Hand-over note: crop-spraying hexacopter

I visited a spraying contractor whose fields are too small, steep or wet for a tractor. They want a six-rotor spraying drone. We would build 400 a year.

**Work**
- It carries 16 L (16 kg) of spray and puts out at least 3 L/min, directed down into the crop.
- It hovers for 10 minutes with a full tank on one battery.
- At take-off, with a full tank and a charged battery, total thrust is at least twice the weight.
- It follows satellite lines, holds its height over the crop and gives the pilot a forward view at dusk.

**Battery (they already own these)**
- 44.4 V, 22 Ah, 166 x 230 x 72 mm, 5.5 kg. It must be changed without tools.

**Size and handling**
- At most 2.7 m across the turning rotors, because of the tracks they take off from.
- Folded for the pickup bed: at most 1.2 m across and 750 mm high. One person folds it without tools, and no part may come loose and get lost.
- At most 26 kg with the battery in and the tank empty, as two people lift it.
- At least 100 mm of ground clearance for stubble.
- They fill from cans, so the filler needs at least 80 mm of clear opening.

**Conditions**
- Outdoors, in dust, sun and drizzle, and wet with pesticide and liquid fertiliser all day. The spray gear will brush the crop now and then and must survive it.
- A damaged arm must be changed at the field edge with hand tools.

Processes and suppliers are open.

# The design

**What 16 litres asks of the rotors**

1. *Weight.* The mass budget is 20.4 kg with battery, or 36.4 kg with spray. A first sum of the pieces, wire and hose is nearer 23 kg, so I size the rotors for 39 kg: 39 x 9.81 / 6 = 64 N each.

2. *Propeller: 30 x 9 inch, on 814 mm arms.* The battery holds 44.4 x 22 = 977 Wh. Using 80% of it at 4.6 kW gives 10.2 minutes.
   - At equal thrust, ideal hover power goes as one over diameter. 24 inch blades would need about 5.75 kW and last 8.2 minutes.
   - 36 inch blades with the same 52 mm between discs would span 2,847 mm, over the limit. The 30 inch set spans 2,390 mm.

3. *Direct drive.* A gearbox would be one more thing to seal against spray. An 81 x 18 mm outrunner of 100 rpm/V is rated at 2.6 N m, with a 6 N m peak. Hover needs an estimated 2.2 N m at 2,700 rpm. Full thrust, 147 N at 4,100 rpm, needs 2.2 x (4,100/2,700)² = 5.1 N m. The lower 6902 bearing is pressed in and takes the thrust; the upper one slides on a wave spring. Channels under the bell's lid draw air past the controller and through the winding.

4. *Folding blades.* Each blade turns on an 8 mm pin held at both ends, by the hub and by a top plate. The estimated pull of 2.4 kN gives 2,400 / (2 x 50.3) = 24 MPa of shear. The nylon blade's eye is weaker; its fatigue strength when moist is still to be worked out. The swing is 97 degrees each way, so both blades lie along the arm.

**Arms that fold and stay stiff**

5. *Fold sideways.* Folded down, a pod would hang 530 - 454 - 45 = 31 mm above the ground, in the stubble. Folded sideways by 110 degrees, each pod parks just outside the next hinge.

6. *A union nut locks the joint.* Full thrust bends it with 147 x 0.454 = 67 N m. If the pin carried this, one half's outermost leaves, 18.6 mm apart, would each see 3.6 kN. On the 6 x 4.6 mm where a leaf bears on the pin that is 130 MPa, too much for moist glass-filled nylon. So an M54 x 2 collar pulls the outer half's flange against the end of the inner half, and the pin only guides the fold. Faces that ran all round would need about 67 / 0.0114 = 5.9 kN of preload to stay shut, but these are cut away on the pin's side. What preload they need, and whether a hand gives it and the nylon keeps it, must be worked out before release. The collar then slides back to the rivet heads and stays on the arm. Disc springs give the pin friction.

7. *Two tube materials, both 40 x 37 mm.* The inner tube is 6061, as the root clamp squeezes it where the bending is greatest. At the saddle's edge it sees 147 x 680 / 1,683 mm³ = 59 MPa. The outer tube is carbon, 94 g against about 185 g in aluminium.

**A hub that takes six root moments**

8. *Two plates, 48 mm apart.* Each root brings 147 x 0.702 = 103 N m. A single plate, 71 mm wide at the saddle, would need about 6 mm of thickness at 250 MPa. Two 2 mm plates of 7075 take it as a push and a pull of about 2.1 kN. Saddles cut from an extruded profile join them.

9. *Arm change.* With the canopy off, the clamp screws are loosened through key holes in the upper plate, and the retaining screw comes out through a larger one. With its motor leads unplugged under the access plate, and its hose and any aerial lead undone, the arm then slides out. On three arms a taped-on module overlaps a screw hole and is peeled off first.

**Tank, battery and legs as one stack**

10. *The tank hangs between the legs on four M6 screws, with the battery in a bay on top.* At 400 a year I choose rotation moulding in HDPE. Inserts sit in closed bosses, so no fixing pierces the wall. The threaded necks would lock in a mould parted at the belt, so they are turned and spin-welded in.

11. *Legs are 18 mm carbon tube, splayed 21 degrees, on aluminium skids.* The tank's brackets grip the legs by friction alone, which is to be tested; bolts through leg and socket carry the load on to the hub. The legs spread downward, so a tank whose brackets slip can't slide far: after about 4 mm it rests on the cross braces. Their clamps grip the legs by friction too, and belong in the same test.

**Liquid and current**

12. *A twin nozzle under each rotor.* The downwash carries the spray into the crop. Each nozzle hangs on a rod with a silicone coupling that gives when it meets the crop. Twelve size 01 tips pass about 12 x 0.39 = 4.7 L/min at 3 bar, and the pump is rated at 5 L/min. Hoses of 8 mm run under the arms in rubber clips.

13. *Power.* Hover draws 6 x 17 = 102 A. Plug and board bear 150 A continuously, and the plug 400 A for 10 s. Full thrust draws 6 x 60 = 360 A for seconds: the board has to be checked for that, and the contractor asked whether the battery gives it. Leads run inside the arms between two rubber bungs. The fold stretches their path by 12 mm x 1.92 rad = 23 mm, and they have 28 mm of slack.

14. *Sensing.* The satellite receiver stands on a mast on one arm, the height radar looks down from the tank's floor, and the camera with two lamps sits on the nose.

**Making**
- Canopy and belly pan: vacuum-formed ASA, routed, with drafted walls.
- Hub plates: laser-cut. Access plate: routed phenolic.
- Saddles and caps: extruded, sawn, drilled.
- Pods and pod caps, 2,400 of each a year: die-cast A380, machined only at seats and holes.
- Hinges, blades and tube fittings: moulded PA6-GF30. Hinge sockets are bored parallel after moulding.
- Collar, motor base, bell and shaft: turned. Propeller hub and plate: milled.
- Bungs, boots, clips and couplings: moulded rubber.
- Bought: carbon tubes, stators and magnet rings, controllers, bearings, pump, nozzles, fittings, avionics.

**Assembly**
1. Build each landing-gear side on its skid.
2. Fit necks, inserts, outlet, pump and radar to the tank; close both sides on it, with the braces.
3. Build the hub floor with saddles, board, regulator and belly pan; bolt it to the legs.
4. Build motor, pod and spray rod; build each arm, with the collar on before the outer tube.
5. Lay the arms into the open saddles and clamp them.
6. Plug in the arms; fit upper plate, access plate, avionics, leads and hoses.
7. Fit canopy, battery, filler cap and, last, propellers.

**Check against the brief**
- 16 L: met, the tank holds 16.9 L.
- 3 L/min: to be tested at the pump's working pressure.
- 10 minutes: 10.2 calculated, with almost no margin; to be tested. A battery worn by 2% misses it, so mass or hover power must come down.
- Thrust: 882 / 383 N = 2.3 calculated, if the battery gives 360 A; to be tested.
- Satellite lines, height and forward view: equipment fitted; to be tested in flight.
- Battery: fits its bay. It is released by strap and plug, lifted and drawn out over the tail, without tools: met.
- Span 2,390 mm, limit 2,700: met. Folded about 1,080 mm across and 642 mm high, limits 1,200 and 750: met.
- Folding by hand with nothing loose: met by the arms, open for the transport strap below. An arm reaches its stop only once its neighbour is folded too.
- 26 kg: met, at 20.4 kg budgeted or 23 kg summed; to be weighed.
- Ground clearance: met, 128 mm under the outlet elbow for 100 asked.
- Filler: met, 98 mm clear for 80 asked.
- Chemicals, weather and crop contact: to be tested.
- Arm change with hand tools: met, though on three arms a module must be peeled off its tape and stuck down again.

**Weak spots**
- The battery plug hangs on its leads and is the only isolator. There is no stop button; the radio stops the motors. A fixed isolator within reach must be added.
- The 6 AWG main leads carry 102 A at take-off, above a cautious rating for enclosed wire. They rely on rotor wash and on the load falling as the tank empties. In a 10-minute hover with a full tank it doesn't fall. Each lead then gives off 102² x 0.0016 ohm = 17 W per metre and warms by an estimated 60 degrees in still air, which silicone insulation rated for 180 °C bears. The temperature on both sides of the plug is to be measured in that hover.
- Battery state is read from voltage alone. This sags under load, so a current sensor must be added in the main lead; the power module's own supply carries only 0.5 A.
- Folded arms are held by friction only, good for about 4 N at the pod. A pod with its propeller weighs about 13 N, so the pickup bed calls for a 4 m webbing strap with a cam buckle, which isn't in the model yet. It goes once round all six folded pods, which takes 3.2 m. Drawn to 30 N by hand, it presses each pod inward with 2 x 30 x sin 30° = 30 N. This acts 318 mm from the hinge pin and holds the arm at its stop with 30 x 0.318 = 9.5 N m, where friction gives 4 x 0.454 = 1.8 N m. The strap could get lost, so it must be tethered to the pickup bed, clear of the rotors; without it the arms may swing on a rough track.
- How well strap and hook-and-loop strips hold the battery in a hard landing is to be tested.
- The spacing of the tank's bosses may stray by 1.5 mm, so the pump has oversize holes and relies on wide washers.

design.py (build123d, millimetres) builds the pieces and their assembly, and ends with product, the parts list, where each made piece names the folder of its shop programs. Its other words: bodies: what moves as one, the first standing still; joins: how the copies of a body hold; joints: a tree, each at 0 in the pose drawn; stops: copies that meet at the end of a range; couples: gears, screws, belts and cables; order: each copy with the way it comes from, and how far; show: about six seconds of the product at work; carries: the load of its use; yearly: how many are made in a year; spec: the ratings, loads, sizes and flows of such a product; drives: what moves each axis; tools: tool points with their payload; balances: it walks, flies, swims or balances; harnesses: wires and cables with their ends, holds and runs, cut to length. Part 1 of 4:

FILE: design.py
import functools
import math

from build123d import *


# Layout. The nose points to -Y. In an arm's own frame X runs outward from the hub's centre.
ARM_Z = 530
ARM_ANGLES = (0, 60, 120, 180, 240, 300)
ROTOR_R = 814
PROP_ANGLES = (88, 2, 85, 39, 146, 60)
TUBE_D, TUBE_BORE = 40, 37
INNER_FROM, INNER_LENGTH = 84, 258
OUTER_FROM, OUTER_LENGTH = 375, 377
CLIP_R = (212, 490, 682)
CLIP_WIDTH, CLIP_DROP, HOSE_D = 6, 30, 8
BUNG_R, BUNG_LENGTH, BUNG_BORE = (130, 718), 10, 8

# ISO metric coarse threads and their clearance holes
PITCH = {3: 0.5, 4: 0.7, 5: 0.8, 6: 1, 10: 1.5}
CLEAR = {3: 3.4, 4: 4.5, 5: 5.5, 6: 6.6}
FLUTE_D = 12  # finger flutes of what is tightened by hand

# Canopy, about the hub's centre. A plan gives the distances of the side, shoulder, diagonal and nose faces.
FACE_ANGLES = (0, 26, 60, 90)
CANOPY_PLAN = (147, 156, 164, 163)
CANOPY_RIM, CANOPY_CROWN, CANOPY_WALL, CANOPY_DRAFT, CANOPY_EDGE = -30, 86, 2, 3, 5
ROOF_R = 280
ROOF_BANDS = ((65, 0), (112, 20), (152, 60))  # half width, drop
FACET_Z, FACET_LEAN = 12, 38
NOTCH_D = 48
CAMERA_Z, CAMERA_SCREW_X, CAMERA_LEAD_X = 10, 34, 21
CANOPY_SCREW_Z = (-14, -2)  # nose, tail
SEAL_T, SQUEEZED, FOAM_SQUEEZED = 1.5, 0.85, 0.7

# Hub
PLATE_T, PLATE_GAP = 2, 48
DECK_Z = PLATE_GAP / 2 + PLATE_T
LOWER_PLAN = (138, 149, 154, 157)
UPPER_OUTLINE = ((136, 38), (112, 62), (101, 99), (35, 138), (13, 138), (13, 157))  # one quarter
HATCH_R = 76
SADDLE_X, SADDLE_LENGTH, SADDLE_HALF, SADDLE_WALL = 112, 44, 35.5, 2.5
SADDLE_SCREW_X, PLATE_SCREW_Y, CLAMP_SCREW_Y = 16, 31, 24.5
SADDLE_MOUTH, SADDLE_FLANGE, CAP_EAR, CLAMP_GAP = 28, 5, 9.5, 0.5
POST_R, POST_D, POST_LENGTH = 57, 6, 30
BOARD_APOTHEM, BOARD_T = 56, 2
SPACER_LENGTH = PLATE_GAP - POST_LENGTH - BOARD_T
BOARD_Z = SPACER_LENGTH - PLATE_GAP / 2
BAR_W, BAR_T, BAR_SCREW_X = 20, 10, 6
PAN_PLAN, PAN_DISH, PAN_T, PAN_DEPTH, PAN_SCREW_R = (143, 152, 160, 159), (136, 142, 138, 138), 1.5, 6, 147
LEAD_HOLE_D, CABLE_NOTCH_X, CABLE_NOTCH_Y, CABLE_NOTCH_D, CABLE_NOTCH_MOUTH = 30, 24, 149, 14, 12.5
CABLE_NOTCHES = ((1, 1), (-1, 1), (-1, -1))  # side, end
HATCH_SLOTS = ((64, 0, 50, 22), (-19, -64, 18, 40), (19, 68, 18, 32))  # x, y, width, length; open to the rim, so that the plate lifts off its leads
REGULATOR_Y, REGULATOR_EAR_X, REGULATOR_EAR_T, MAIN_CLIP_AT = 127, 27, 2, (-8, 96)
STANDOFF_D, STANDOFF_LENGTH, STANDOFF_HOLE = 7.1, 10, 7.5  # it reaches through the belly pan, and carries the main lead's clip

# Folding joint, about the pin's station on the tube's axis. The collar is a union nut: its lip draws the flange of the outer half
# against the end of the inner half. So the 67 N m of full thrust pass round the pin.
FOLD_R, PIN_Y, FOLD_ANGLE = 360, 12, 110  # folds to 1,075 across
PIN_D, PIN_LENGTH, KNUCKLE_R, LEAVES, LEAF_PLAY, LEAF_TOP = 6, 30, 8, 6, 0.05, 14
PIN_WASHER, PIN_SHIM, DISC_SPRING = (10, 5.3, 1), (15, 6.2, 0.5), (15, 6.2, 0.8)  # two springs, 1.1 high when free, press the leaves together for friction
LEAF_FOOT = LEAF_TOP + PIN_SHIM[2] + 2 * DISC_SPRING[2] - PIN_LENGTH
LEAF_PITCH = (LEAF_TOP - LEAF_FOOT + LEAF_PLAY) / LEAVES  # the leaves of both halves fill the pin, so that the springs press on a solid stack
LEAF_T = LEAF_PITCH - LEAF_PLAY
SOCKET_FROM, SOCKET_TO, SOCKET_D, BOND_D = -56, 93, 46, 40.25
LOCK_D, LOCK_PITCH, LOCK_FROM, LOCK_TO = 54, 2, -18, -1.5  # M54 x 2
FLANGE_D, FLANGE_TO, SHELL_BORE, HINGE_WEB = 51.4, 13, 45, 2.5
BULKHEAD_T = 5  # it carries the leaves; in the outer half it runs all round, and joins the flange to the socket
FLANGE_FILLET = 0.5  # at the flange's root; the collar's lip is chamfered to clear it
BRAKE_RING, BRAKE_X = (49, 3), -21  # an O-ring in the collar's mouth keeps it from walking back
COLLAR_FROM, COLLAR_TO, COLLAR_D, COLLAR_RIM_D, COLLAR_FLUTES = -25, 17, 59, 61, 12
RIVET_X, RIVET_D, RIVET_HEAD, RIVET_GRIP, RIVET_ANGLES = (-42, 82), 3, (5.2, 1.8), 4.7, (0, 90, 180, 270)
COLLAR_TRAVEL = RIVET_X[1] - RIVET_HEAD[0] / 2 - COLLAR_TO

# Pod and motor, about the rotor's axis in the arm plane
POD_D, POD_FLOOR, POD_TOP, POD_WALL, POD_PAD = 89, -23, -0.5, 2.5, -18
POD_SEAT, SPIGOT_D, MOTOR_SCREW_R, MOTOR_SCREW_Z = -2, 85, 36, -6
TROUGH_FROM, TROUGH_D, TROUGH_SCREWS, TROUGH_EAR = -100, 45, ((-92, 26), (-81, 26), (-92, -26), (-81, -26)), 7
TUBE_END = OUTER_FROM + OUTER_LENGTH - ROTOR_R
LENS_X, LENS_Z, LENS_HOLE = -53, -24, 10
CLOCK_X, CLOCK_BOSS = -80, -26  # a screw into the tube keeps the rotor's axis upright
BEARING = (15, 28, 7)  # 6902 with two seals
BEARING_Z, BEARING_SEATS = (4, 25), (BEARING[1] - 0.015, BEARING[1] + 0.02)  # the lower ring is pressed in (N6), the upper one slides (G7)
PRELOAD_SPRING, SHAFT_D = (27.5, 22, 2), BEARING[0] - 0.01  # g5
BASE_TOP, STATOR_SEAT_D, BASE_VENT_R = 4.5, 34, 31
STATOR_D, STATOR_Z, STATOR_H = 81, 12, 18
RING_Z, BELL_Z, BELL_ROOF, BELL_TOP, BELL_SPIGOT_D = 6, 35, 35.5, 41, 85
FAN_ANGLES, FAN_FROM, FAN_W, FAN_TOP = range(15, 360, 30), 28, 12, 38.5  # channels under the bell's lid draw about 2 L/s through pod and winding
PILOT_D, PILOT_TOP, SHAFT_HEAD_D = 24, 44, 19
SHAFT_FOOT = BEARING_Z[0] + 0.5  # short, so that the screw clamps the inner rings on their sleeve
PRESS, BOND_PLAY = 0.05, 0.06  # on the diameter: shaft in bell; stator and magnet ring, which are bonded

# Propeller
PIVOT_R, PROP_R, PROP_PITCH, CAMBER = 44, 381, 229, 0.065  # 30 x 9 inch: 64 N at 2,700 rpm, 147 N at 4,100
PIVOT_D, PIVOT_LENGTH, PIVOT_SEAT = 8, 20, 7  # a plain pin in double shear: a blade pulls with 2.4 kN at full speed
HUB_W, HUB_FOOT, HUB_BAR, TOWER_X, TOWER_HALF = 24, 6, 9, 25, 5.5
HUB_SCREW_R, HUB_SCREW_ANGLES = 17.5, (60, 120, 240, 300)
ROOT_D, ROOT_T, NECK_W, NECK_T, NECK_LENGTH = 26, 8, 24, 6, 18
BLADE_WASHER, BLADE_PLAY, FRICTION_WASHER = (24, 8.2, 0.5), 0.2, (21.7, 16.5, 0.8)  # 0.17 N m of friction, twice what a blade's weight asks
TOWER_TOP = HUB_BAR + ROOT_T + 2 * BLADE_WASHER[2] + BLADE_PLAY
TOP_PLATE_T, TOP_PAD_T, TOP_RIB_W = 7, 3.5, 17
# station from the pivot, leading edge, trailing edge, thickness, share of the full blade angle
BLADE_ROWS = ((16, 11.6, -11.6, 5.6, 0), (24, 13, -15, 5.4, 0.2), (36, 18, -26, 5, 0.55), (52, 21, -36, 4.8, 0.85), (72, 23, -40, 4.5, 1), (101, 23, -39, 4.3, 1),
              (151, 21, -35, 3.9, 1), (201, 19, -30, 3.4, 1), (251, 16, -25, 2.9, 1), (296, 13, -20, 2.4, 1), (323, 10, -16, 2, 1), (PROP_R - PIVOT_R, 6, -13, 1.7, 1))
TOWER_GAP = PIVOT_R - TOWER_X - TOWER_HALF
BLADE_SWING = math.degrees(math.atan2(HUB_W / 2, -TOWER_GAP) - math.asin(NECK_W / 2 / math.hypot(HUB_W / 2, TOWER_GAP)))

# Spray rod, about the rotor's axis in the arm plane
ROD_D, ROD_TOP, ROD_LENGTH, ROD_SCREW_Y = 18, -60, 150, 17.5
COUPLING_LENGTH, COUPLING_FLANGE = 60, 4
ROD_KEY_D, ROD_KEY_AT = 7, 9  # the coupling is moulded through two cross holes of the rod
HOSE_BEND_Z, HOSE_BEND_R, HOSE_LEAN, HOSE_TAIL, ROD_HOLE_Z, ROD_HOLE_D = -112, 20, 55, 62, -96, 10
REDUCER_LENGTH, HOSE_GRIP = 36, 10
NOZZLE_FORK, NOZZLE_SPREAD, NOZZLE_ARM = -46, 38, 20

# Landing gear
SKID_X, SKID_D, SKID_LENGTH = 298, 20, 516
CUSHION_D, CUSHION_BORE, CUSHION_LENGTH = 36, 19, 172
SKID_Z = CUSHION_D / 2
LEG_D, LEG_Y, LEG_SPLAY, LEG_FROM, LEG_LENGTH = 18, 65, 21, 13, 499
BRACE_D, BRACE_Z, BRACE_LENGTH = 16, 166, 424
FITTING_WALL, PINCH_HALF, PINCH_OFFSET, SLIT = 3, 8, 4, 1.5
SOCKET_FLANGE, SOCKET_DEPTH, SOCKET_SCREWS = 4.5, 44, ((0, 19), (0, -19), (-19, 0))
SOCKET_OUTLINE = ((17, 0), (0, 33), (-29, 0), (0, -33))

# Tank, about the middle of its belt
TANK_Z, TANK_WALL, TANK_EDGE = 300, 3, 9
TANK_TOP, TANK_BELT, TANK_FLOOR, TANK_BACK = 84, -8, -122, 190
TANK_STANDOFF, BRACKET_Z, BRACKET_REACH = 18, 320, 18
CHANNEL_R, CHANNEL_DEPTH = 13, 3
NOSE_Y, NOSE_R, NOSE_TOP, KEEL_Y, KEEL_SLOPE = -250, 62, 80, -105, 33
BAY_FLOOR, BAY_HALF, BAY_FROM, BAY_TO, GROOVE_HALF = 52, 92, -118, 134, 22
FILLER_D, FILLER_PITCH, FILLER_TOP, FILLER_BORE = 115, 4, 106, 104  # M115 x 4
OUTLET_D, OUTLET_PITCH, OUTLET_END, OUTLET_BORE = 40, 2, -140, 25
NECK_RELIEF = 1.5  # the threading tool runs out over the spigot
# thread, pitch, height, plain lead-in, spigot
FILLER_NECK, OUTLET_NECK = (FILLER_D, FILLER_PITCH, FILLER_TOP - NOSE_TOP, 10, FILLER_BORE), (OUTLET_D, OUTLET_PITCH, TANK_FLOOR - OUTLET_END, 4, OUTLET_BORE)
CAP_D, CAP_HEIGHT, CAP_DISH_D, CAP_WALL, GASKET_T = 124, 27, 90, 3, 2
PUMP_FEET = ((37, -24), (-37, -24), (37, -66), (-37, -66))
PUMP_AXIS, PUMP_PORT_Z = 30, -108
RADAR_Y, RADAR_SCREW_X = 136, 38  # flat under the floor, looking straight down
BATTERY = (166, 230, 72)
BATTERY_Y, STRIP, STRIP_X, STRIP_SINK = 6, (30, 200, 3), 50, 1.5
STRAP_W, STRAP_T = 25, 1.5

# Aerials
MAST_R, MAST_D, MAST_FOOT, MAST_LENGTH = 200, 6, 24, 74

ADD, CUT, COMMON = Mode.ADD, Mode.SUBTRACT, Mode.INTERSECT
ON_FLOOR = (Align.CENTER, Align.CENTER, Align.MIN)
X, Y, Z = Vector(1, 0, 0), Vector(0, 1, 0), Vector(0, 0, 1)


def sin(a):
    return math.sin(math.radians(a))


def cos(a):
    return math.cos(math.radians(a))


def tan(a):
    return math.tan(math.radians(a))


def polar(angle, along, across=0):
    return along * cos(angle) - across * sin(angle), along * sin(angle) + across * cos(angle)


def leg_x(z):
    return SKID_X - (z - SKID_Z) * tan(LEG_SPLAY)


def up_leg(z):
    """The length along a leg from the skid's axis to the height z."""
    return (z - SKID_Z) / cos(LEG_SPLAY)


def nose_y(z):
    """The distance of the canopy's nose or tail face at the height z."""
    return CANOPY_PLAN[3] - (z - CANOPY_RIM) * tan(CANOPY_DRAFT)


def bar_y(z):
    return nose_y(z) - (CANOPY_WALL + BAR_T / 2) / cos(CANOPY_DRAFT)


LEG_TOP_X = leg_x(ARM_Z - DECK_Z)
SHOULDER_X = leg_x(TANK_Z) - TANK_STANDOFF / cos(LEG_SPLAY)
SADDLE_SCREWS = [(sx * SADDLE_SCREW_X, sy * PLATE_SCREW_Y) for sx in (-1, 1) for sy in (-1, 1)]
CLAMP_SCREWS = [(sx * SADDLE_SCREW_X, sy * CLAMP_SCREW_Y) for sx in (-1, 1) for sy in (-1, 1)]
POSTS = [polar(a + 30, POST_R) for a in ARM_ANGLES]
PAN_SCREWS = [polar(a, PAN_SCREW_R) for a in ARM_ANGLES if a % 180]
BAR_FEET = [(sx * BAR_SCREW_X, sy * bar_y(-PLATE_GAP / 2)) for sy in (-1, 1) for sx in (-1, 1)]
BAR_HEADS = [(0, sy * bar_y(PLATE_GAP / 2)) for sy in (-1, 1)]
MOTOR_SCREWS = [polar(a, MOTOR_SCREW_R) for a in (45, 135, 225, 315)]
HUB_SCREWS = [polar(a, HUB_SCREW_R) for a in HUB_SCREW_ANGLES]
REGULATOR_SCREWS = [(side * REGULATOR_EAR_X, REGULATOR_Y) for side in (1, -1)]


# Features that many pieces share. Each adds to, or cuts from, the part that is being built.

def outline(points, plane=Plane.XY, radius=0):
    with BuildSketch(plane) as sketch:
        turn = sum(a[0] * b[1] - a[1] * b[0] for a, b in zip(points, [*points[1:], points[0]]))
        Polygon(*(points if turn > 0 else points[::-1]), align=None)
        if radius:
            fillet(sketch.vertices(), radius)
    return sketch.sketch


def prism(points, plane, start, end, mode=ADD, radius=0):
    return extrude(outline(points, plane.offset(start), radius), end - start, dir=plane.z_dir, mode=mode)


def turned(points, plane=Plane.XY, mode=ADD):
    """A profile of (diameter, height) revolved about the plane's normal."""
    section = Plane(plane.origin, plane.x_dir, -plane.y_dir)
    return revolve(outline([(d / 2, z) for d, z in points], section), Axis(plane.origin, plane.z_dir), mode=mode)


def peg(d, at, along, length, mode=ADD, draft=0):
    return turned([(0, 0), (d, 0), (d - 2 * length * tan(draft), length), (0, length)], Plane(at, z_dir=along), mode)


def block(x, y, z, mode=ADD, radius=0):
    return prism([(x[0], y[0]), (x[1], y[0]), (x[1], y[1]), (x[0], y[1])], Plane.XY, *z, mode, radius)


def hexagon(flats):
    return [polar(a + 30, flats / 2 / cos(30)) for a in ARM_ANGLES]


def tapped(d, at, along, depth):
    """A blind thread, with the drilled hole three pitches deeper."""
    core, deep = d - PITCH[d], depth + 3 * PITCH[d]
    turned([(0, 0), (d, 0), (d, depth), (core, depth), (core, deep), (0, deep + 0.3 * core)], Plane(at, z_dir=along), CUT)


def quartered(points):
    half = [*points, *[(-x, y) for x, y in points[::-1]]]
    return [*half, *[(-x, -y) for x, y in half]]


def plan(distances, inset=0):
    """The corners of the hub's twelve-sided outline."""
    faces = [(a, d - inset) for a, d in zip(FACE_ANGLES, distances)]
    return quartered([((d * sin(b) - e * sin(a)) / sin(b - a), (e * cos(a) - d * cos(b)) / sin(b - a)) for (a, d), (b, e) in zip(faces, faces[1:])])


def facet(at, heading, rise, inset=0):
    """Cuts away what lies beyond a plane that faces heading and looks up by rise."""
    split(bisect_by=Plane(at, z_dir=(*polar(heading, cos(rise)), sin(rise))).offset(-inset), keep=Keep.BOTTOM)


def flute_places(d, count, flute_d, depth):
    """The axes of round flutes in a grip of diameter d."""
    return [polar(360 * k / count, (d + flute_d) / 2 - depth) for k in range(count)]


def make_tube(d, bore, length):
    with BuildPart() as tube:
        turned([(bore, 0), (d, 0), (d, length), (bore, length)])
    return tube.part


# Covers

@functools.cache
def canopy_form(inset=0, foot=CANOPY_RIM):
    """The canopy as a solid; with an inset, the room inside it."""
    def level(z):
        return outline(plan(CANOPY_PLAN, CANOPY_EDGE / cos(CANOPY_DRAFT) + (z - CANOPY_RIM) * tan(CANOPY_DRAFT)), Plane.XY.offset(z))

    axis_z = CANOPY_CROWN - ROOF_R
    roof = [(x, CANOPY_CROWN - drop) for x, drop in ROOF_BANDS] + [(ROOF_BANDS[-1][0], axis_z + 50)]
    with BuildPart() as form:
        loft([level(foot - 5), level(CANOPY_CROWN + 5)], ruled=True)
        with BuildSketch(Plane.XZ, mode=Mode.PRIVATE) as bands:
            add(outline(roof + [(-x, z) for x, z in roof[::-1]]))
            offset(amount=-CANOPY_EDGE, kind=Kind.INTERSECTION)
            fillet(bands.vertices().filter_by_position(Axis.Y, CANOPY_CROWN - 30, CANOPY_CROWN + 1), 12 - CANOPY_EDGE)
        roof_axis = Axis((0, 0, axis_z), X)
        revolve(bands.sketch.rotate(roof_axis, -80), roof_axis, 160, mode=COMMON)
        reach = CANOPY_PLAN[1] - (FACET_Z - CANOPY_RIM) * tan(CANOPY_DRAFT)
        for heading in (FACE_ANGLES[1], -FACE_ANGLES[1], 180 + FACE_ANGLES[1], 180 - FACE_ANGLES[1]):
            facet((*polar(heading, reach), FACET_Z), heading, FACET_LEAN, CANOPY_EDGE)
        offset(amount=CANOPY_EDGE - inset, kind=Kind.ARC)
        split(bisect_by=Plane.XY.offset(foot))
    return form.part


# side (-1 nose, 1 tail), x, z, diameter
CANOPY_HOLES = ((-1, 0, CANOPY_SCREW_Z[0], 4), (1, 0, CANOPY_SCREW_Z[1], 4), (-1, CAMERA_SCREW_X, CAMERA_Z, CLEAR[3]), (-1, -CAMERA_SCREW_X, CAMERA_Z, CLEAR[3]), (-1, CAMERA_LEAD_X, CAMERA_Z, 12))


def on_canopy(side, x, z):
    """A plane on the outside of the nose or tail face."""
    return Plane((x, side * nose_y(z), z), x_dir=X * -side, z_dir=(0, side * cos(CANOPY_DRAFT), sin(CANOPY_DRAFT)))


def make_canopy():
    skin, room = canopy_form(), canopy_form(CANOPY_WALL, CANOPY_RIM - 5)
    with BuildPart() as canopy:
        add(skin)
        add(room, mode=CUT)
        for angle in ARM_ANGLES:
            with BuildSketch(Plane((*polar(angle, 120), -20), x_dir=Z, z_dir=(*polar(angle, 1), 0))):
                SlotCenterToCenter(40, NOTCH_D)
            extrude(amount=60, mode=CUT)
        for side, x, z, d in CANOPY_HOLES:
            face = on_canopy(side, x, z)
            peg(d, face.origin + face.z_dir, -face.z_dir, CANOPY_WALL + 2, CUT)
    return canopy.part


def pan_form(grow):
    """The dish of the belly pan, which lies flange up under z = 0; grow is 0 for its inside."""
    with BuildPart() as dish:
        loft([outline(plan(PAN_DISH, inset - grow * tan(22.5)), Plane.XY.offset(-inset - grow)) for inset in (0, PAN_DEPTH)], ruled=True)
    return dish.part


def cable_notches():
    """Seats for grommets, open to the edge so that a lead comes out with its plug on."""
    with BuildSketch() as notches:
        for side, end in CABLE_NOTCHES:
            with Locations((side * CABLE_NOTCH_X, end * CABLE_NOTCH_Y)):
                Circle(CABLE_NOTCH_D / 2)
                with Locations((0, end * 10)):
                    Rectangle(CABLE_NOTCH_MOUTH, 20)
    return notches.sketch


def pan_sketch():
    with BuildSketch() as sketch:
        add(outline(plan(PAN_PLAN), radius=8))
        add(cable_notches(), mode=CUT)
        with GridLocations(2 * (LEG_TOP_X + 12), 2 * LEG_Y, 2, 2):
            RectangleRounded(82, 62, 6, mode=CUT)
        Circle(LEAD_HOLE_D / 2 + 4, mode=CUT)
    return sketch.sketch


def make_belly_pan():
    outside, inside = pan_form(PAN_T), pan_form(0)
    with BuildPart() as pan:
        prism(plan(PAN_PLAN, -5), Plane.XY, -PAN_T, 0)
        add(outside)
        add(inside, mode=CUT)
        extrude(pan_sketch(), -20, mode=COMMON)
        with Locations(*PAN_SCREWS, *BAR_FEET):
            Hole(CLEAR[3] / 2)
        with Locations(MAIN_CLIP_AT):
            Hole(STANDOFF_HOLE / 2)
    return pan.part


def make_arm_boot():
    bore, groove = TUBE_D - 2, NOTCH_D + 0.6
    with BuildPart() as boot:
        turned([(bore, 0), (52, 0), (52, 2), (groove, 2), (groove, 7.5), (55, 7.5), (54, 10), (47, 12), (44, 18), (bore, 18)])
    return boot.part


# Tank

KEEL = ((0, KEEL_Y, TANK_FLOOR), 270, KEEL_SLOPE - 90)
# point, heading, rise; each has its twin on the other side
TANK_FACETS = (((SHOULDER_X, 0, 0), 0, LEG_SPLAY), ((174, 0, -14), 0, -40),
               ((174, -132, TANK_BELT), 307, 30), ((174, -132, TANK_BELT), 307, -36),
               ((174, 138, TANK_BELT), 58, 15), ((174, 138, TANK_BELT), 58, -16))


def tank_lump(inset):
    """The tank's main body as a rounded solid, inset from its skin."""
    with BuildPart() as lump:
        block((-200, 200), (-300, TANK_BACK - TANK_EDGE), (TANK_FLOOR + TANK_EDGE, TANK_TOP - TANK_EDGE))
        for (x, y, z), heading, rise in TANK_FACETS:
            facet((x, y, z), heading, rise, TANK_EDGE)
            facet((-x, y, z), 180 - heading, rise, TANK_EDGE)
        facet((0, TANK_BACK, 0), 90, 20, TANK_EDGE)
        facet((0, -142, TANK_TOP), 270, 60, TANK_EDGE)
        facet(*KEEL, TANK_EDGE)
        offset(amount=TANK_EDGE - inset, kind=Kind.ARC)
    return lump.part


def tank_nose(inset):
    with BuildPart() as nose:
        with BuildSketch(Plane.XY.offset(NOSE_TOP - inset)):
            with Locations((0, NOSE_Y + 60)):
                SlotCenterToCenter(120, 2 * (NOSE_R - inset), rotation=90)
        extrude(amount=-180 + 2 * inset)
        facet(*KEEL, inset + 2)
        fillet([e for e in nose.edges() if abs(e.tangent_at(0.5).Z) < 0.9], 6 - inset)
    return nose.part


def tank_bay(grow):
    """The battery's bay and the strap's groove, which also drains it."""
    def level(x, y0, y1, floor, z):
        out = grow + (z - floor) * tan(8)
        return outline([(-x - out, y0 - out), (x + out, y0 - out), (x + out, y1 + out), (-x - out, y1 + out)], Plane.XY.offset(z), 12 + out)

    with BuildPart() as bay:
        for half, y0, y1, floor in ((BAY_HALF, BAY_FROM, BAY_TO, BAY_FLOOR), (220, -GROOVE_HALF, GROOVE_HALF, BAY_FLOOR - 8)):
            with BuildPart() as trough:
                loft([level(half, y0, y1, floor, z) for z in (floor - grow, TANK_TOP + 10)], ruled=True)
                fillet(trough.edges().group_by(Axis.Z)[0], 5 + grow)
    return bay.part


def strip_recess(grow):
    with BuildPart() as recess:
        Box(*STRIP, align=ON_FLOOR)
        if grow:
            offset(amount=grow, kind=Kind.ARC)
    return recess.part


def leg_channel(grow):
    """A shallow round channel up the shoulder, behind a leg."""
    radius = CHANNEL_R + grow
    with BuildPart() as channel:
        with BuildSketch(Plane.XY.offset(CHANNEL_R - CHANNEL_DEPTH)), Locations((0, 50)):
            SlotCenterToCenter(100, 2 * radius, rotation=90)
            split(bisect_by=Plane.YZ)
        revolve(axis=Axis((0, 0, CHANNEL_R - CHANNEL_DEPTH), Y))
    return channel.part


@functools.cache
def tank_form(inset=0):
    """The tank as a solid; with an inset, the room inside it."""
    lump, nose, bay, recess, channel = tank_lump(inset), tank_nose(inset), tank_bay(inset), strip_recess(inset), leg_channel(inset)
    with BuildPart() as form:
        add(lump)
        add(nose)
        add(bay, mode=CUT)
        with Locations(*[(side * STRIP_X, BATTERY_Y, BAY_FLOOR - STRIP_SINK) for side in (1, -1)]):
            add(recess, mode=CUT)
        with Locations(*[on_shoulder(side, end * LEG_Y) for side in (1, -1) for end in (1, -1)]):
            add(channel, mode=CUT)
    return form.part


def on_shoulder(side, y):
    """A plane on the tank's shoulder, level with the brackets on the legs."""
    out = Vector(side * cos(LEG_SPLAY), 0, sin(LEG_SPLAY))
    return Plane(Vector(side * leg_x(BRACKET_Z), y, BRACKET_Z - TANK_Z) - out * TANK_STANDOFF, x_dir=Y * side, z_dir=out)


def on_floor(x):
    return Plane((x, RADAR_Y, TANK_FLOOR), x_dir=X, z_dir=-Z)


LEG_SEATS = [on_shoulder(side, sy * (LEG_Y + BRACKET_REACH)) for side in (1, -1) for sy in (-1, 1)]
STRAP_SEATS = [on_shoulder(side, 0) for side in (1, -1)]
PUMP_SEATS = [Plane((x, TANK_BACK, z), x_dir=X, z_dir=Y) for x, z in PUMP_FEET]
RADAR_SEATS = [on_floor(side * RADAR_SCREW_X) for side in (1, -1)]
CLIP_FACET = Plane(TANK_FACETS[5][0], x_dir=(*polar(TANK_FACETS[5][1] + 90, 1), 0), z_dir=(*polar(TANK_FACETS[5][1], cos(TANK_FACETS[5][2])), sin(TANK_FACETS[5][2])))
CLIP_SEAT = CLIP_FACET.shift_origin(CLIP_FACET.from_local_coords((60, -50)))  # for the pump's lead
INSERTS = {4: (7.5, 12, 13), 6: (10.5, 15, 15)}  # thread: knurl, flange, length
INSERT_SEATS = {4: [*STRAP_SEATS, *PUMP_SEATS, *RADAR_SEATS, CLIP_SEAT], 6: LEG_SEATS}
INSERT_FLANGE = 1


def make_tank():
    """Holds 16.9 L, besides the air that stays behind the strap's groove. Each insert sits in a blind boss, so no fixing goes through the wall."""
    skin, room = tank_form(), tank_form(TANK_WALL)
    blanks, bosses = [{d: insert_blank(d, grow) for d in INSERTS} for grow in (0, TANK_WALL)]
    with BuildPart() as hollow:
        add(room)
        for d, seats in INSERT_SEATS.items():
            with Locations(*seats):
                add(bosses[d], mode=CUT)
    with BuildPart() as tank:
        add(skin)
        add(hollow.part, mode=CUT)
        peg(FILLER_BORE, (0, NOSE_Y, NOSE_TOP + 1), -Z, TANK_WALL + 2, CUT)
        peg(OUTLET_BORE, (0, 0, TANK_FLOOR - 1), Z, TANK_WALL + 2, CUT)
        for d, seats in INSERT_SEATS.items():
            with Locations(*seats):
                add(blanks[d], mode=CUT)
    return tank.part


def insert_blank(thread, grow=0):
    """A flared head and a knurled taper. Grown by the wall, it is the boss that forms round its core pin."""
    d, flange, length = INSERTS[thread]
    d, end = d + 2 * grow, -length - grow
    with BuildPart() as blank:
        turned([(0, INSERT_FLANGE), (flange + 2 * grow, INSERT_FLANGE), (flange + 2 * grow, -grow / 2), (d, -4 - grow / 2), (d - 0.4, end + 1 + 0.6 * grow), (d - 2.4 - 1.2 * grow, end), (0, end)])
    return blank.part


def neck_root(d, pitch):
    """The diameter under the thread."""
    return d - 1.25 * pitch


def neck(d, pitch, height, lead_in, spigot):  # spin-welded in, as a mould parted at the belt can't release its thread
    root, relief, bore = neck_root(d, pitch), NECK_RELIEF, spigot - 2 * TANK_WALL
    with BuildPart() as ring:
        turned([(bore, -TANK_WALL), (spigot, -TANK_WALL), (spigot, 0), (root, 0), (root, relief), (d, relief), (d, height - lead_in - 1), (root, height - lead_in), (root, height), (bore, height)])
    return ring.part


def make_filler_neck():
    return neck(*FILLER_NECK)


def make_outlet_neck():
    return neck(*OUTLET_NECK)


CAP_RIM, CAP_DISH_Z, CAP_THREAD, CAP_RIBS = CAP_WALL - CAP_HEIGHT, -4.8, 13.2, 36
GASKET_SEAT_D = FILLER_D - FILLER_PITCH + 1.4  # the gasket snaps in behind a bead


def filler_cap_moulding():
    """About the face that presses the gasket. The vent is in the middle of the dish."""
    skirt, core, seat, floor = CAP_D - 2, FILLER_D - FILLER_PITCH, GASKET_SEAT_D, CAP_DISH_Z - CAP_WALL
    with BuildPart() as cap:
        turned([(4, CAP_DISH_Z), (CAP_DISH_D - 4, CAP_DISH_Z), (CAP_DISH_D - 3, CAP_WALL - 1), (CAP_DISH_D, CAP_WALL), (skirt - 15, CAP_WALL), (skirt - 14, CAP_WALL - 0.8), (skirt - 7, CAP_WALL - 0.8),
                (skirt - 1.4, -1.5), (skirt - 0.6, CAP_RIM + 4), (CAP_D - 0.06, CAP_RIM + 2.5), (CAP_D, CAP_RIM), (FILLER_D + 2, CAP_RIM), (core + 0.2, CAP_RIM + 3), (core - 0.3, -GASKET_T - 1),
                (seat, -GASKET_T), (seat, 0), (CAP_DISH_D + 4, 0), (CAP_DISH_D, floor), (4, floor)])
        for k in range(CAP_RIBS):
            peg(4, (*polar(360 * (k + 0.5) / CAP_RIBS, CAP_D / 2 - 2.2), CAP_RIM + 2), Z, -CAP_RIM - 4, draft=1.2)
    return cap.part


def threaded(moulding, d, start, length):
    with BuildPart() as piece:
        add(moulding)
        peg(d, Z * start, Z, length, CUT)
    return piece.part


def make_filler_cap():
    return threaded(filler_cap_moulding(), FILLER_D, CAP_RIM, CAP_THREAD)


def make_filler_gasket():
    return make_tube(GASKET_SEAT_D, CAP_DISH_D + 4, GASKET_T)


OUTLET_CAP_D, OUTLET_CAP_FLOOR, OUTLET_CAP_DEPTH, ELBOW_THREAD, ELBOW_STUD = 54, 8, 16.6, 10, 9.5
OUTLET_GRIP, OUTLET_GRIP_LENGTH = flute_places(OUTLET_CAP_D, 8, FLUTE_D, 3), 18


def make_outlet_cap():
    with BuildPart() as cap:
        turned([(ELBOW_THREAD, -OUTLET_CAP_FLOOR), (OUTLET_CAP_D, -OUTLET_CAP_FLOOR), (OUTLET_CAP_D, OUTLET_CAP_DEPTH - 0.5), (OUTLET_CAP_D - 1, OUTLET_CAP_DEPTH),
                (OUTLET_D, OUTLET_CAP_DEPTH), (OUTLET_D, 1.5 * OUTLET_PITCH), (OUTLET_D - OUTLET_PITCH, 1.5 * OUTLET_PITCH), (OUTLET_D - OUTLET_PITCH, 0), (ELBOW_THREAD, 0)])
        for x, y in OUTLET_GRIP:
            peg(FLUTE_D, (x, y, -OUTLET_CAP_FLOOR), Z, OUTLET_GRIP_LENGTH, CUT)
    return cap.part


def make_outlet_gasket():
    return make_tube(OUTLET_D - OUTLET_PITCH - 0.5, OUTLET_D - 9, GASKET_T)  # narrow, so that a hand can squeeze it


# Hub

def round_the_hub(points, x=SADDLE_X):
    return [polar(a, x + u, v) for a in ARM_ANGLES for u, v in points]


LEG_SCREWS = [(side * (LEG_TOP_X + u), sy * LEG_Y + v) for side in (1, -1) for sy in (-1, 1) for u, v in SOCKET_SCREWS]
LOWER_HOLES = round_the_hub(SADDLE_SCREWS) + POSTS + BAR_FEET + LEG_SCREWS
UPPER_HOLES = round_the_hub(SADDLE_SCREWS) + BAR_HEADS
KEY_HOLE_D, RETAINER_HOLE_D, PRESS_NUT_HOLE = 4, 6.2, 4.2


def lower_sketch():
    with BuildSketch() as sketch:
        add(outline(plan(LOWER_PLAN), radius=8))
        add(cable_notches(), mode=CUT)
        Circle(LEAD_HOLE_D / 2, mode=CUT)
    return sketch.sketch


def upper_sketch():
    with BuildSketch() as sketch:
        add(outline(quartered(UPPER_OUTLINE), radius=4))
        Circle(HATCH_R + 0.5, mode=CUT)
    return sketch.sketch


def access_sketch():
    with BuildSketch() as sketch:
        Circle(HATCH_R - 0.5)
        for x, y, width, length in HATCH_SLOTS:
            with Locations((x, y)):
                RectangleRounded(width, length, 4, mode=CUT)
    return sketch.sketch


def plate(sketch, *holes):
    with BuildPart() as sheet:
        extrude(sketch, PLATE_T)
        for d, places in holes:
            with Locations(*places):
                Hole(d / 2)
    return sheet.part


def make_lower_plate():
    return plate(lower_sketch(), (CLEAR[3], LOWER_HOLES), (PRESS_NUT_HOLE, PAN_SCREWS + REGULATOR_SCREWS), (STANDOFF_D, [MAIN_CLIP_AT]))


def make_upper_plate():
    return plate(upper_sketch(), (CLEAR[3], UPPER_HOLES), (KEY_HOLE_D, round_the_hub(CLAMP_SCREWS)), (RETAINER_HOLE_D, round_the_hub([(0, 0)])))


def make_access_plate():
    return plate(access_sketch(), (CLEAR[3], POSTS))


SADDLE_LAND, ROOT_CAP_R = 6, TUBE_D / 2 + 3.5


def saddle_section():
    with BuildSketch() as section:
        Circle(TUBE_D / 2 + SADDLE_WALL)
        split(bisect_by=Plane.XZ.offset(CLAMP_GAP))
        with Locations((0, -CLAMP_GAP - SADDLE_LAND / 2)):
            Rectangle(2 * SADDLE_HALF, SADDLE_LAND)
        with GridLocations(2 * SADDLE_HALF - SADDLE_WALL, 0, 2, 1):
            Rectangle(SADDLE_WALL, PLATE_GAP)
        with GridLocations(SADDLE_HALF + SADDLE_MOUTH, PLATE_GAP - SADDLE_FLANGE, 2, 2):
            Rectangle(SADDLE_HALF - SADDLE_MOUTH, SADDLE_FLANGE)
        Circle(TUBE_D / 2, mode=CUT)
        fillet(section.vertices(), 0.5)
    return section.sketch


def root_cap_section():
    with BuildSketch() as section:
        Circle(ROOT_CAP_R)
        split(bisect_by=Plane.XZ.offset(-CLAMP_GAP), keep=Keep.BOTTOM)
        with Locations((0, CLAMP_GAP + CAP_EAR / 2)):
            Rectangle(2 * SADDLE_MOUTH - 0.6, CAP_EAR)
        Circle(TUBE_D / 2, mode=CUT)
        fillet(section.vertices(), 0.5)
    return section.sketch


def make_root_saddle():
    with BuildPart() as saddle:
        extrude(Plane.YZ * saddle_section(), SADDLE_LENGTH / 2, both=True)
        for x, y in SADDLE_SCREWS:
            for side in (1, -1):
                peg(3, (x, y, side * PLATE_GAP / 2), Z * -side, SADDLE_FLANGE + 1, CUT)
        for x, y in CLAMP_SCREWS:
            peg(3, (x, y, 0), -Z, SADDLE_LAND + 2, CUT)
    return saddle.part


def make_root_cap():
    with BuildPart() as cap:
        extrude(Plane.YZ * root_cap_section(), SADDLE_LENGTH / 2, both=True)
        with Locations(*CLAMP_SCREWS):
            Hole(CLEAR[3] / 2)
        Hole(3 / 2)
    return cap.part


POST_THREAD = 9


def make_post():
    with BuildPart() as post:
        with BuildSketch():
            RegularPolygon(POST_D / 2, 6, major_radius=False)
        extrude(amount=POST_LENGTH)
        tapped(3, (0, 0, 0), Z, POST_THREAD)
        tapped(3, (0, 0, POST_LENGTH), -Z, POST_THREAD)
    return post.part


BAR_LEAN = Vector(0, sin(CANOPY_DRAFT), cos(CANOPY_DRAFT))  # the hub's upright, as the leaning bar sees it
BAR_HALF = PLATE_GAP / 2 / cos(CANOPY_DRAFT)
BAR_END_TAPS = [((0, 0, BAR_HALF), -BAR_LEAN), ((BAR_SCREW_X, 0, -BAR_HALF), BAR_LEAN), ((-BAR_SCREW_X, 0, -BAR_HALF), BAR_LEAN)]
BAR_FACE_TAPS = [(0, BAR_T / 2, z / cos(CANOPY_DRAFT) - (CANOPY_WALL + BAR_T / 2) * tan(CANOPY_DRAFT)) for z in CANOPY_SCREW_Z]
BAR_THREAD = 7


def make_canopy_post():
    """It leans with the canopy's wall. The nose uses one cross hole, the tail the other."""
    with BuildPart() as bar:
        prism([(y, s * BAR_HALF - y * tan(CANOPY_DRAFT)) for y, s in ((-BAR_T / 2, -1), (BAR_T / 2, -1), (BAR_T / 2, 1), (-BAR_T / 2, 1))], Plane.YZ, -BAR_W / 2, BAR_W / 2)
        for at, along in BAR_END_TAPS:
            tapped(3, at, along, BAR_THREAD)
        for at in BAR_FACE_TAPS:
            peg(3, at, -Y, BAR_T, CUT)
    return bar.part


# Arm and folding joint

INNER_RIVET_AT, RETAINER_AT, RIVET_HOLE = FOLD_R + RIVET_X[0] - INNER_FROM, SADDLE_X - INNER_FROM, RIVET_D + 0.1
RIVET_WAYS = [Vector(0, *polar(a, 1)) for a in RIVET_ANGLES]
INNER_STOP, OUTER_STOP = INNER_FROM + INNER_LENGTH - FOLD_R, OUTER_FROM - FOLD_R


def rivet_holes(x):
    for way in RIVET_WAYS:
        peg(RIVET_HOLE, X * x + way * 10, way, SOCKET_D / 2, CUT)


def make_inner_arm():
    with BuildPart() as tube:
        turned([(TUBE_BORE, 0), (TUBE_D, 0), (TUBE_D, INNER_LENGTH), (TUBE_BORE, INNER_LENGTH)], Plane.YZ)
        peg(RIVET_HOLE, (RETAINER_AT, 0, 0), Z, TUBE_D, CUT)
        rivet_holes(INNER_RIVET_AT)
    return tube.part


def make_outer_arm():
    with BuildPart() as tube:
        turned([(TUBE_BORE, 0), (TUBE_D, 0), (TUBE_D, OUTER_LENGTH), (TUBE_BORE, OUTER_LENGTH)], Plane.YZ)
        rivet_holes(RIVET_X[1] - OUTER_STOP)
        peg(4.1, (ROTOR_R + CLOCK_X - OUTER_FROM, 0, 0), -Z, TUBE_D, CUT)
    return tube.part


KNUCKLE_ROOM, KNUCKLE_NOTCH, LEAF_ROOM = KNUCKLE_R + 0.3, 11.8, LEAF_TOP + 0.3


def fold_relief():
    """The vee beside the pin. Its two faces meet when the arm is folded."""
    prism([(0, PIN_Y), *[(x, PIN_Y + y) for x, y in (polar(90 - FOLD_ANGLE / 2, 40), polar(90 + FOLD_ANGLE / 2, 40))]], Plane.XY, -40, 40, CUT)


def knuckle(stop, first_leaf):
    """A bulkhead at the tube's stop, and every second leaf, which reaches from it round the pin."""
    side, near, far = math.copysign(1, stop), PIN_Y - KNUCKLE_R, PIN_Y + KNUCKLE_R
    web = stop - side * HINGE_WEB
    prism([(near, -19), (14, -15), (far, -7), (far, 7), (14, 15), (near, 19)], Plane.YZ, *sorted((stop, stop - side * BULKHEAD_T)))
    prism([(far, -7), (23, -7), (23, 7), (far, 7)], Plane.YZ, *sorted((web, side * KNUCKLE_NOTCH)))
    fold_relief()
    for reach, y, z in ((KNUCKLE_ROOM, PIN_Y - KNUCKLE_ROOM, (-30, 30)), (KNUCKLE_NOTCH, PIN_Y, (side * LEAF_ROOM, side * (1 - LEAF_TOP)))):
        block(sorted((side * reach, -side)), (y, 30), sorted(z), CUT)
    for leaf in range(first_leaf, LEAVES, 2):
        z = LEAF_FOOT + leaf * LEAF_PITCH
        block(sorted((0, web)), (near, far), (z, z + LEAF_T))
        peg(2 * KNUCKLE_R, (0, PIN_Y, z), Z, LEAF_T)


def hinge_bore(stop, mouth, web_t):
    """From the butt face to the socket's mouth; the socket has draft, and stock to bore it parallel."""
    web, raw = stop - math.copysign(web_t, stop), BOND_D - 0.4
    return [(SHELL_BORE + 0.4, 0), (SHELL_BORE, web), (TUBE_BORE, web), (TUBE_BORE, stop), (raw - 2 * abs(mouth - stop) * tan(0.6), stop), (raw, mouth)]


def sleeve_skin(depth):
    with BuildPart() as skin:
        turned([(SOCKET_D - 2 * depth, SOCKET_FROM), (SOCKET_D + 1, SOCKET_FROM), (SOCKET_D + 1, SOCKET_TO), (SOCKET_D - 2 * depth, SOCKET_TO)], Plane.YZ)
    return skin.part


def rivet_frames():
    """A sunk line round the upper and the lower rivet of the inner sleeve."""
    skin = sleeve_skin(0.5)
    with BuildPart() as frames:
        with BuildSketch(), Locations((RIVET_X[0], 0)):
            RectangleRounded(19, 16, 4)
            RectangleRounded(16, 13, 2.5, mode=CUT)
        extrude(amount=SOCKET_D, both=True)
        add(skin, mode=COMMON)
    return frames.part


def sleeve_panels():
    """Four long, shallow recesses in the outer sleeve."""
    skin = sleeve_skin(0.5)
    with BuildPart() as panels:
        with BuildSketch(Plane.YZ.offset(38)), GridLocations(36, 36, 2, 2):
            Rectangle(12, 12)
        extrude(amount=38)
        add(skin, mode=COMMON)
    return panels.part


def inner_hinge_moulding():
    """Socket, the groove for the brake ring, and the thread."""
    seat, rib, frames = BRAKE_RING[0], LOCK_D - 1.3 * LOCK_PITCH, rivet_frames()
    skin = [(SOCKET_D - 1, SOCKET_FROM), (SOCKET_D, SOCKET_FROM + 0.5), (SOCKET_D, BRAKE_X - 5), (rib, BRAKE_X - 3.5), (rib, BRAKE_X - 2.2), (seat, BRAKE_X - 1.8), (seat, BRAKE_X + 1.8),
            (LOCK_D, LOCK_FROM), (LOCK_D, LOCK_TO), (FLANGE_D, 0)]
    with BuildPart() as half:
        turned(skin + hinge_bore(INNER_STOP, SOCKET_FROM, HINGE_WEB), Plane.YZ)
        knuckle(INNER_STOP, first_leaf=1)
        add(frames, mode=CUT)
    return half.part


def outer_hinge_moulding():
    """Flange, and a socket along which the collar slides back."""
    panels = sleeve_panels()
    skin = [(SOCKET_D - 1, SOCKET_TO), (SOCKET_D, SOCKET_TO - 0.5), (SOCKET_D, SOCKET_TO - 3), (SOCKET_D - 1, SOCKET_TO - 4), (SOCKET_D, SOCKET_TO - 6),
            (SOCKET_D, FLANGE_TO), (FLANGE_D, FLANGE_TO), (FLANGE_D, 0)]
    with BuildPart() as half:
        turned(skin + hinge_bore(OUTER_STOP, SOCKET_TO, BULKHEAD_T), Plane.YZ)
        fillet(half.edges().filter_by(GeomType.CIRCLE).sort_by_distance((FLANGE_TO, SOCKET_D / 2, 0))[0], FLANGE_FILLET)
        knuckle(OUTER_STOP, first_leaf=0)
        add(panels, mode=CUT)
    return half.part


def hinge_half(moulding, stop, mouth, rivet_x):
    with BuildPart() as half:
        add(moulding)
        turned([(0, stop), (BOND_D, stop), (BOND_D, mouth - math.copysign(0.5, mouth)), (BOND_D + 1, mouth), (0, mouth)], Plane.YZ, CUT)
        rivet_holes(rivet_x)
        with Locations((0, PIN_Y)):
            Hole((PIN_D + 0.1) / 2)
    return half.part


def make_inner_hinge():
    return hinge_half(inner_hinge_moulding(), INNER_STOP, SOCKET_FROM, RIVET_X[0])


def make_outer_hinge():
    return hinge_half(outer_hinge_moulding(), OUTER_STOP, SOCKET_TO, RIVET_X[1])


COLLAR_RIM, COLLAR_THREAD_TO = COLLAR_FROM + 7, LOCK_TO + 4
COLLAR_SKIN = [(COLLAR_D - 5, COLLAR_TO), (COLLAR_D, COLLAR_TO - 8), (COLLAR_D, COLLAR_RIM + 1), (COLLAR_RIM_D, COLLAR_RIM), (COLLAR_RIM_D, COLLAR_FROM + 1), (COLLAR_RIM_D - 2, COLLAR_FROM)]
COLLAR_MOUTH = [(LOCK_D + 2.3, COLLAR_FROM), (LOCK_D + 0.3, COLLAR_FROM + 2), (LOCK_D + 0.3, LOCK_FROM)]
LIP_BORE = SOCKET_D + 0.4
COLLAR_LIP = [(LOCK_D - LOCK_PITCH, FLANGE_TO), (LIP_BORE + 2 * FLANGE_FILLET, FLANGE_TO), (LIP_BORE, FLANGE_TO + FLANGE_FILLET), (LIP_BORE, COLLAR_TO)]
COLLAR_GRIP = flute_places(COLLAR_D, COLLAR_FLUTES, FLUTE_D, 1.2)


def make_lock_collar():
    """Along Z, at the hinge's stations. Its thread has 4 mm to spare when the halves butt."""
    with BuildPart() as collar:
        turned([*COLLAR_SKIN, *COLLAR_MOUTH, (LOCK_D, LOCK_FROM), (LOCK_D, COLLAR_THREAD_TO), (LOCK_D - LOCK_PITCH, COLLAR_THREAD_TO), *COLLAR_LIP])
        for x, y in COLLAR_GRIP:
            peg(FLUTE_D, (x, y, COLLAR_RIM), Z, COLLAR_TO - COLLAR_RIM, CUT)
    return collar.part


def make_lead_bung():
    """Shuts a tube against spray, and grips the leads that pass through it."""
    half = [(BUNG_BORE, BUNG_LENGTH / 2), (13, BUNG_LENGTH / 2), (14, 1.2), (32, 1.2), (33, BUNG_LENGTH / 2), (TUBE_BORE - 0.6, BUNG_LENGTH / 2), (TUBE_BORE + 0.8, BUNG_LENGTH / 2 - 1.5)]
    with BuildPart() as bung:
        turned(half + [(d, -z) for d, z in half[::-1]])
    return bung.part


def make_hose_clip():
    with BuildPart() as clip:
        with BuildSketch() as ring:
            Circle(TUBE_D / 2 + 2)
            with Locations((0, -TUBE_D / 2 - 3)):
                Rectangle(4, 6)
            with Locations((0, -CLIP_DROP)):
                Circle(HOSE_D / 2 + 2)
                Circle(HOSE_D / 2, mode=CUT)
            Circle(TUBE_D / 2 - 0.6, mode=CUT)
        extrude(ring.sketch, CLIP_WIDTH / 2, both=True)
    return clip.part


# Pod and motor

EAR_REACH, FLARE_T = 30.5, 2.5


def trough_ears(side, flare_to):
    """The screw ears along the trough (side -1) or its cap (side 1), and the flange that flares from them into the cup."""
    (first, _), (second, _) = TROUGH_SCREWS[:2]
    face = Plane.XY.offset(side * CLAMP_GAP)
    for hand in (1, -1):
        with BuildSketch(face) as flare:
            with BuildLine():
                edge = ThreePointArc((first, hand * 28), (-56, hand * 26), (-27, hand * 35))
                Polyline(edge @ 1, (-27, hand * 16), (first, hand * 16), edge @ 0)
            make_face()
            split(bisect_by=Plane.YZ.offset(flare_to), keep=Keep.BOTTOM)
        extrude(flare.sketch, FLARE_T, dir=Z * side)
        for x, width, reach in ((first, 9.6, EAR_REACH), (second, 9.6, EAR_REACH), ((first + second) / 2, 11, EAR_REACH - 3)):
            loft([outline([(x + u * (width / 2 - draft), hand * (y - draft)) for u, y in ((-1, 14), (1, 14), (1, reach), (-1, reach))], face.offset(side * z), 3 - draft)
                  for z, draft in ((0, 0), (TROUGH_EAR, TROUGH_EAR * tan(2)))], ruled=True)


POD_INLETS, POD_INLET_D = [polar(a + b, 32) for a in (90, 270) for b in (-19, 0, 19)], 8  # cooling air comes in here, and water drains


def pod_room():
    """The inside of the cup, less the controller's pad and the four bosses for the motor."""
    mouth = POD_D - 2 * POD_WALL
    with BuildPart() as room:
        turned([(0, POD_FLOOR + POD_WALL), (mouth - 5.5, POD_FLOOR + POD_WALL), (mouth - 1.5, POD_FLOOR + 4.5), (mouth, 0), (0, 0)])
        extrude(outline([(-24, -21), (32, -21), (32, 21), (-24, 21)], Plane.XY.offset(POD_FLOOR), 5), POD_PAD - POD_FLOOR, dir=Z, taper=5, mode=CUT)
        with BuildSketch(Plane.XY.offset(POD_FLOOR)):
            with PolarLocations(MOTOR_SCREW_R + 5, 4, 45):
                SlotCenterToCenter(10, 13.6)
        extrude(amount=POD_SEAT + 0.4 - POD_FLOOR, taper=2, mode=CUT)
    return room.part

def pod_casting():
    room, wall_x = pod_room(), -POD_D / 2
    with BuildPart() as pod:
        turned([(0, TROUGH_FROM), (TROUGH_D, TROUGH_FROM), (TROUGH_D, -30), (0, -30)], Plane.YZ)
        split(bisect_by=Plane.XY.offset(POD_TOP), keep=Keep.BOTTOM)
        trough_ears(-1, -28)
        peg(11, (CLOCK_X, 0, -21), -Z, -21 - CLOCK_BOSS, draft=3)
        peg(20, (LENS_X, 0, -18), -Z, -18 - LENS_Z, draft=3)
        turned([(0, TROUGH_FROM), (TUBE_D, TROUGH_FROM), (TUBE_D, TUBE_END), (TUBE_BORE + 1, TUBE_END + 0.1), (TUBE_BORE + 1, wall_x - 1.2), (0, wall_x - 0.2)], Plane.YZ, CUT)
        turned([(0, POD_FLOOR), (POD_D - 8, POD_FLOOR), (POD_D - 1.2, POD_FLOOR + 3.5), (POD_D, POD_TOP), (0, POD_TOP)])
        add(room, mode=CUT)
        prism([(-16, 1), (-14, -11), (-6, -17.5), (6, -17.5), (14, -11), (16, 1)], Plane.YZ, -48, -34, CUT)
        for x, y in MOTOR_SCREWS:
            peg(9, (x, y, POD_FLOOR), Z, MOTOR_SCREW_Z - POD_FLOOR, CUT, draft=2.4)
    return pod.part


def make_motor_pod():
    casting = pod_casting()
    with BuildPart() as pod:
        add(casting)
        peg(SPIGOT_D, (0, 0, POD_SEAT), Z, 5, CUT)
        for d, places in ((CLEAR[4], MOTOR_SCREWS), (3, [*TROUGH_SCREWS, (0, ROD_SCREW_Y), (0, -ROD_SCREW_Y)]), (LENS_HOLE, [(LENS_X, 0)]), (POD_INLET_D, POD_INLETS)):
            with Locations(*places):
                Hole(d / 2)
        peg(4, (CLOCK_X, 0, CLOCK_BOSS), Z, 10, CUT)
    return pod.part


def motor_room(d):
    peg(d, (0, 0, -25), Z, 50, CUT, draft=-2.5)


def cap_barrel(d, start, clear=0):
    """A length of the arm; it may end in a hollow curve, clear of the motor."""
    with BuildPart() as barrel:
        turned([(0, start), (d, start), (d, -30), (0, -30)], Plane.YZ)
        if clear:
            motor_room(clear)
    return barrel.part


def pod_cap_casting():
    skin, room = cap_barrel(TROUGH_D, TROUGH_FROM), cap_barrel(TUBE_D, TROUGH_FROM - 2, POD_D - 0.5 + 2 * POD_WALL)
    with BuildPart() as cap:
        add(skin)
        split(bisect_by=Plane.XY.offset(CLAMP_GAP))
        trough_ears(1, -38)
        add(room, mode=CUT)
        motor_room(POD_D - 0.5)
        for hand in (1, -1):
            extrude(outline([(x, hand * y) for x, y in ((-61, 2), (-52, 2), (-51, 11), (-61, 11))], Plane.XY.offset(10), 2), 15, dir=Z, mode=CUT)
    return cap.part


def make_pod_cap():
    casting = pod_cap_casting()
    with BuildPart() as cap:
        add(casting)
        with Locations(*TROUGH_SCREWS):
            Hole(CLEAR[3] / 2)
    return cap.part


def make_lamp_lens():
    """It holds the status lamp."""
    with BuildPart() as lens:
        turned([(0, -9), (16, -9), (17.5, 0), (LENS_HOLE - 0.1, 0), (LENS_HOLE - 0.1, 3), (0, 3)])
        fillet(lens.edges().group_by(Axis.Z)[0], 6)
        peg(7.8, (0, 0, 3), -Z, 9.5, CUT, draft=1.5)
    return lens.part


BASE_RIM = POD_TOP + 0.3
BASE_END = BEARING_Z[1] + BEARING[2]
BASE_RECESS_D, BASE_RECESS_Z, BASE_BORE, BASE_VENT_D = 58, 0.5, 24, 16
SPRING_FLOOR = BEARING_Z[1] - PRELOAD_SPRING[2]
BASE_VENTS = [polar(a, BASE_VENT_R) for a in (0, 90, 180, 270)]  # the phase leads pass through one


def make_motor_base():
    seat, spigot, (lower, upper) = STATOR_SEAT_D - BOND_PLAY, SPIGOT_D - 0.1, BEARING_SEATS
    with BuildPart() as base:
        turned([(BASE_RECESS_D, POD_SEAT), (spigot - 0.8, POD_SEAT), (spigot, POD_SEAT + 0.4), (spigot, BASE_RIM), (POD_D, BASE_RIM), (POD_D, BASE_TOP - 0.5), (POD_D - 1, BASE_TOP),
                (seat + 4, BASE_TOP), (seat + 4, STATOR_Z), (seat, STATOR_Z), (seat, BASE_END - 1), (seat - 1, BASE_END),
                (upper + 1, BASE_END), (upper, BASE_END - 0.5), (upper, SPRING_FLOOR), (BASE_BORE, SPRING_FLOOR), (BASE_BORE, BEARING_Z[0] + BEARING[2]),
                (lower, BEARING_Z[0] + BEARING[2]), (lower, BASE_RECESS_Z + 0.5), (lower + 1, BASE_RECESS_Z), (BASE_RECESS_D, BASE_RECESS_Z)])
        with Locations(*MOTOR_SCREWS):
            Hole(4 / 2)
        with Locations(*BASE_VENTS):
            Hole(BASE_VENT_D / 2)
    return base.part


BELL_SPIGOT_Z, BELL_BORE = STATOR_Z + STATOR_H + 0.5, 81


def make_motor_bell():
    spigot, pilot = BELL_SPIGOT_D - BOND_PLAY, PILOT_D - 0.06
    with BuildPart() as bell:
        turned([(BELL_BORE, BELL_SPIGOT_Z), (spigot - 0.8, BELL_SPIGOT_Z), (spigot, BELL_SPIGOT_Z + 0.4), (spigot, BELL_Z), (POD_D, BELL_Z), (POD_D, BELL_TOP - 1.5), (POD_D - 3, BELL_TOP),
                (pilot, BELL_TOP), (pilot, PILOT_TOP - 0.5), (pilot - 1, PILOT_TOP), (BEARING[0] + 1, PILOT_TOP), (BEARING[0], PILOT_TOP - 0.5), (BEARING[0], BELL_ROOF), (BELL_BORE, BELL_ROOF)])
        with BuildSketch(Plane.XY.offset(FAN_TOP)), PolarLocations(FAN_FROM + 12, len(FAN_ANGLES), FAN_ANGLES[0]):
            SlotCenterToCenter(24, FAN_W)
        extrude(amount=BELL_SPIGOT_Z - FAN_TOP, mode=CUT)
        with Locations(*HUB_SCREWS):
            Hole(3 / 2)
    return bell.part


SHAFT_TOP, SHAFT_THREAD, SHAFT_BORE, SHAFT_BORE_DEPTH = PILOT_TOP + 1.5, 10, 10, 22


def make_motor_shaft():
    d, seat = SHAFT_D, BEARING[0] + PRESS
    with BuildPart() as shaft:
        turned([(0, SHAFT_FOOT), (d - 1, SHAFT_FOOT), (d, SHAFT_FOOT + 0.5), (d, BELL_ROOF - 1), (seat, BELL_ROOF), (seat, PILOT_TOP), (SHAFT_HEAD_D, PILOT_TOP), (SHAFT_HEAD_D, SHAFT_TOP),
                (SHAFT_BORE, SHAFT_TOP), (SHAFT_BORE, SHAFT_TOP - SHAFT_BORE_DEPTH), (0, SHAFT_TOP - SHAFT_BORE_DEPTH - 0.3 * SHAFT_BORE)])
        tapped(5, (0, 0, SHAFT_FOOT), Z, SHAFT_THREAD)
    return shaft.part


SHAFT_WASHER_T = 2
SHAFT_SPACER, BEARING_SLEEVE = [(18, BEARING[0] + 0.2, length) for length in (BELL_ROOF - BASE_END, BEARING_Z[1] - BEARING_Z[0] - BEARING[2])]


def make_shaft_spacer():
    return make_tube(*SHAFT_SPACER)


def make_bearing_sleeve():
    return make_tube(*BEARING_SLEEVE)


def make_wave_spring(d, bore, high, strip, into):
    """Three waves, drawn a little into what they press."""
    crest = high + into - strip
    wave = [(share * d, z) for share, z in ((-0.51, 0), (-0.42, 0), (-0.25, crest), (-0.18, crest), (0.18, 0), (0.25, 0), (0.42, crest), (0.51, crest))]
    with BuildPart() as spring:
        prism(wave + [(x, z + strip) for x, z in wave[::-1]], Plane.XZ, -d, d)
        turned([(bore, -1), (d, -1), (d, high + 1), (bore, high + 1)], mode=COMMON)
    return spring.part
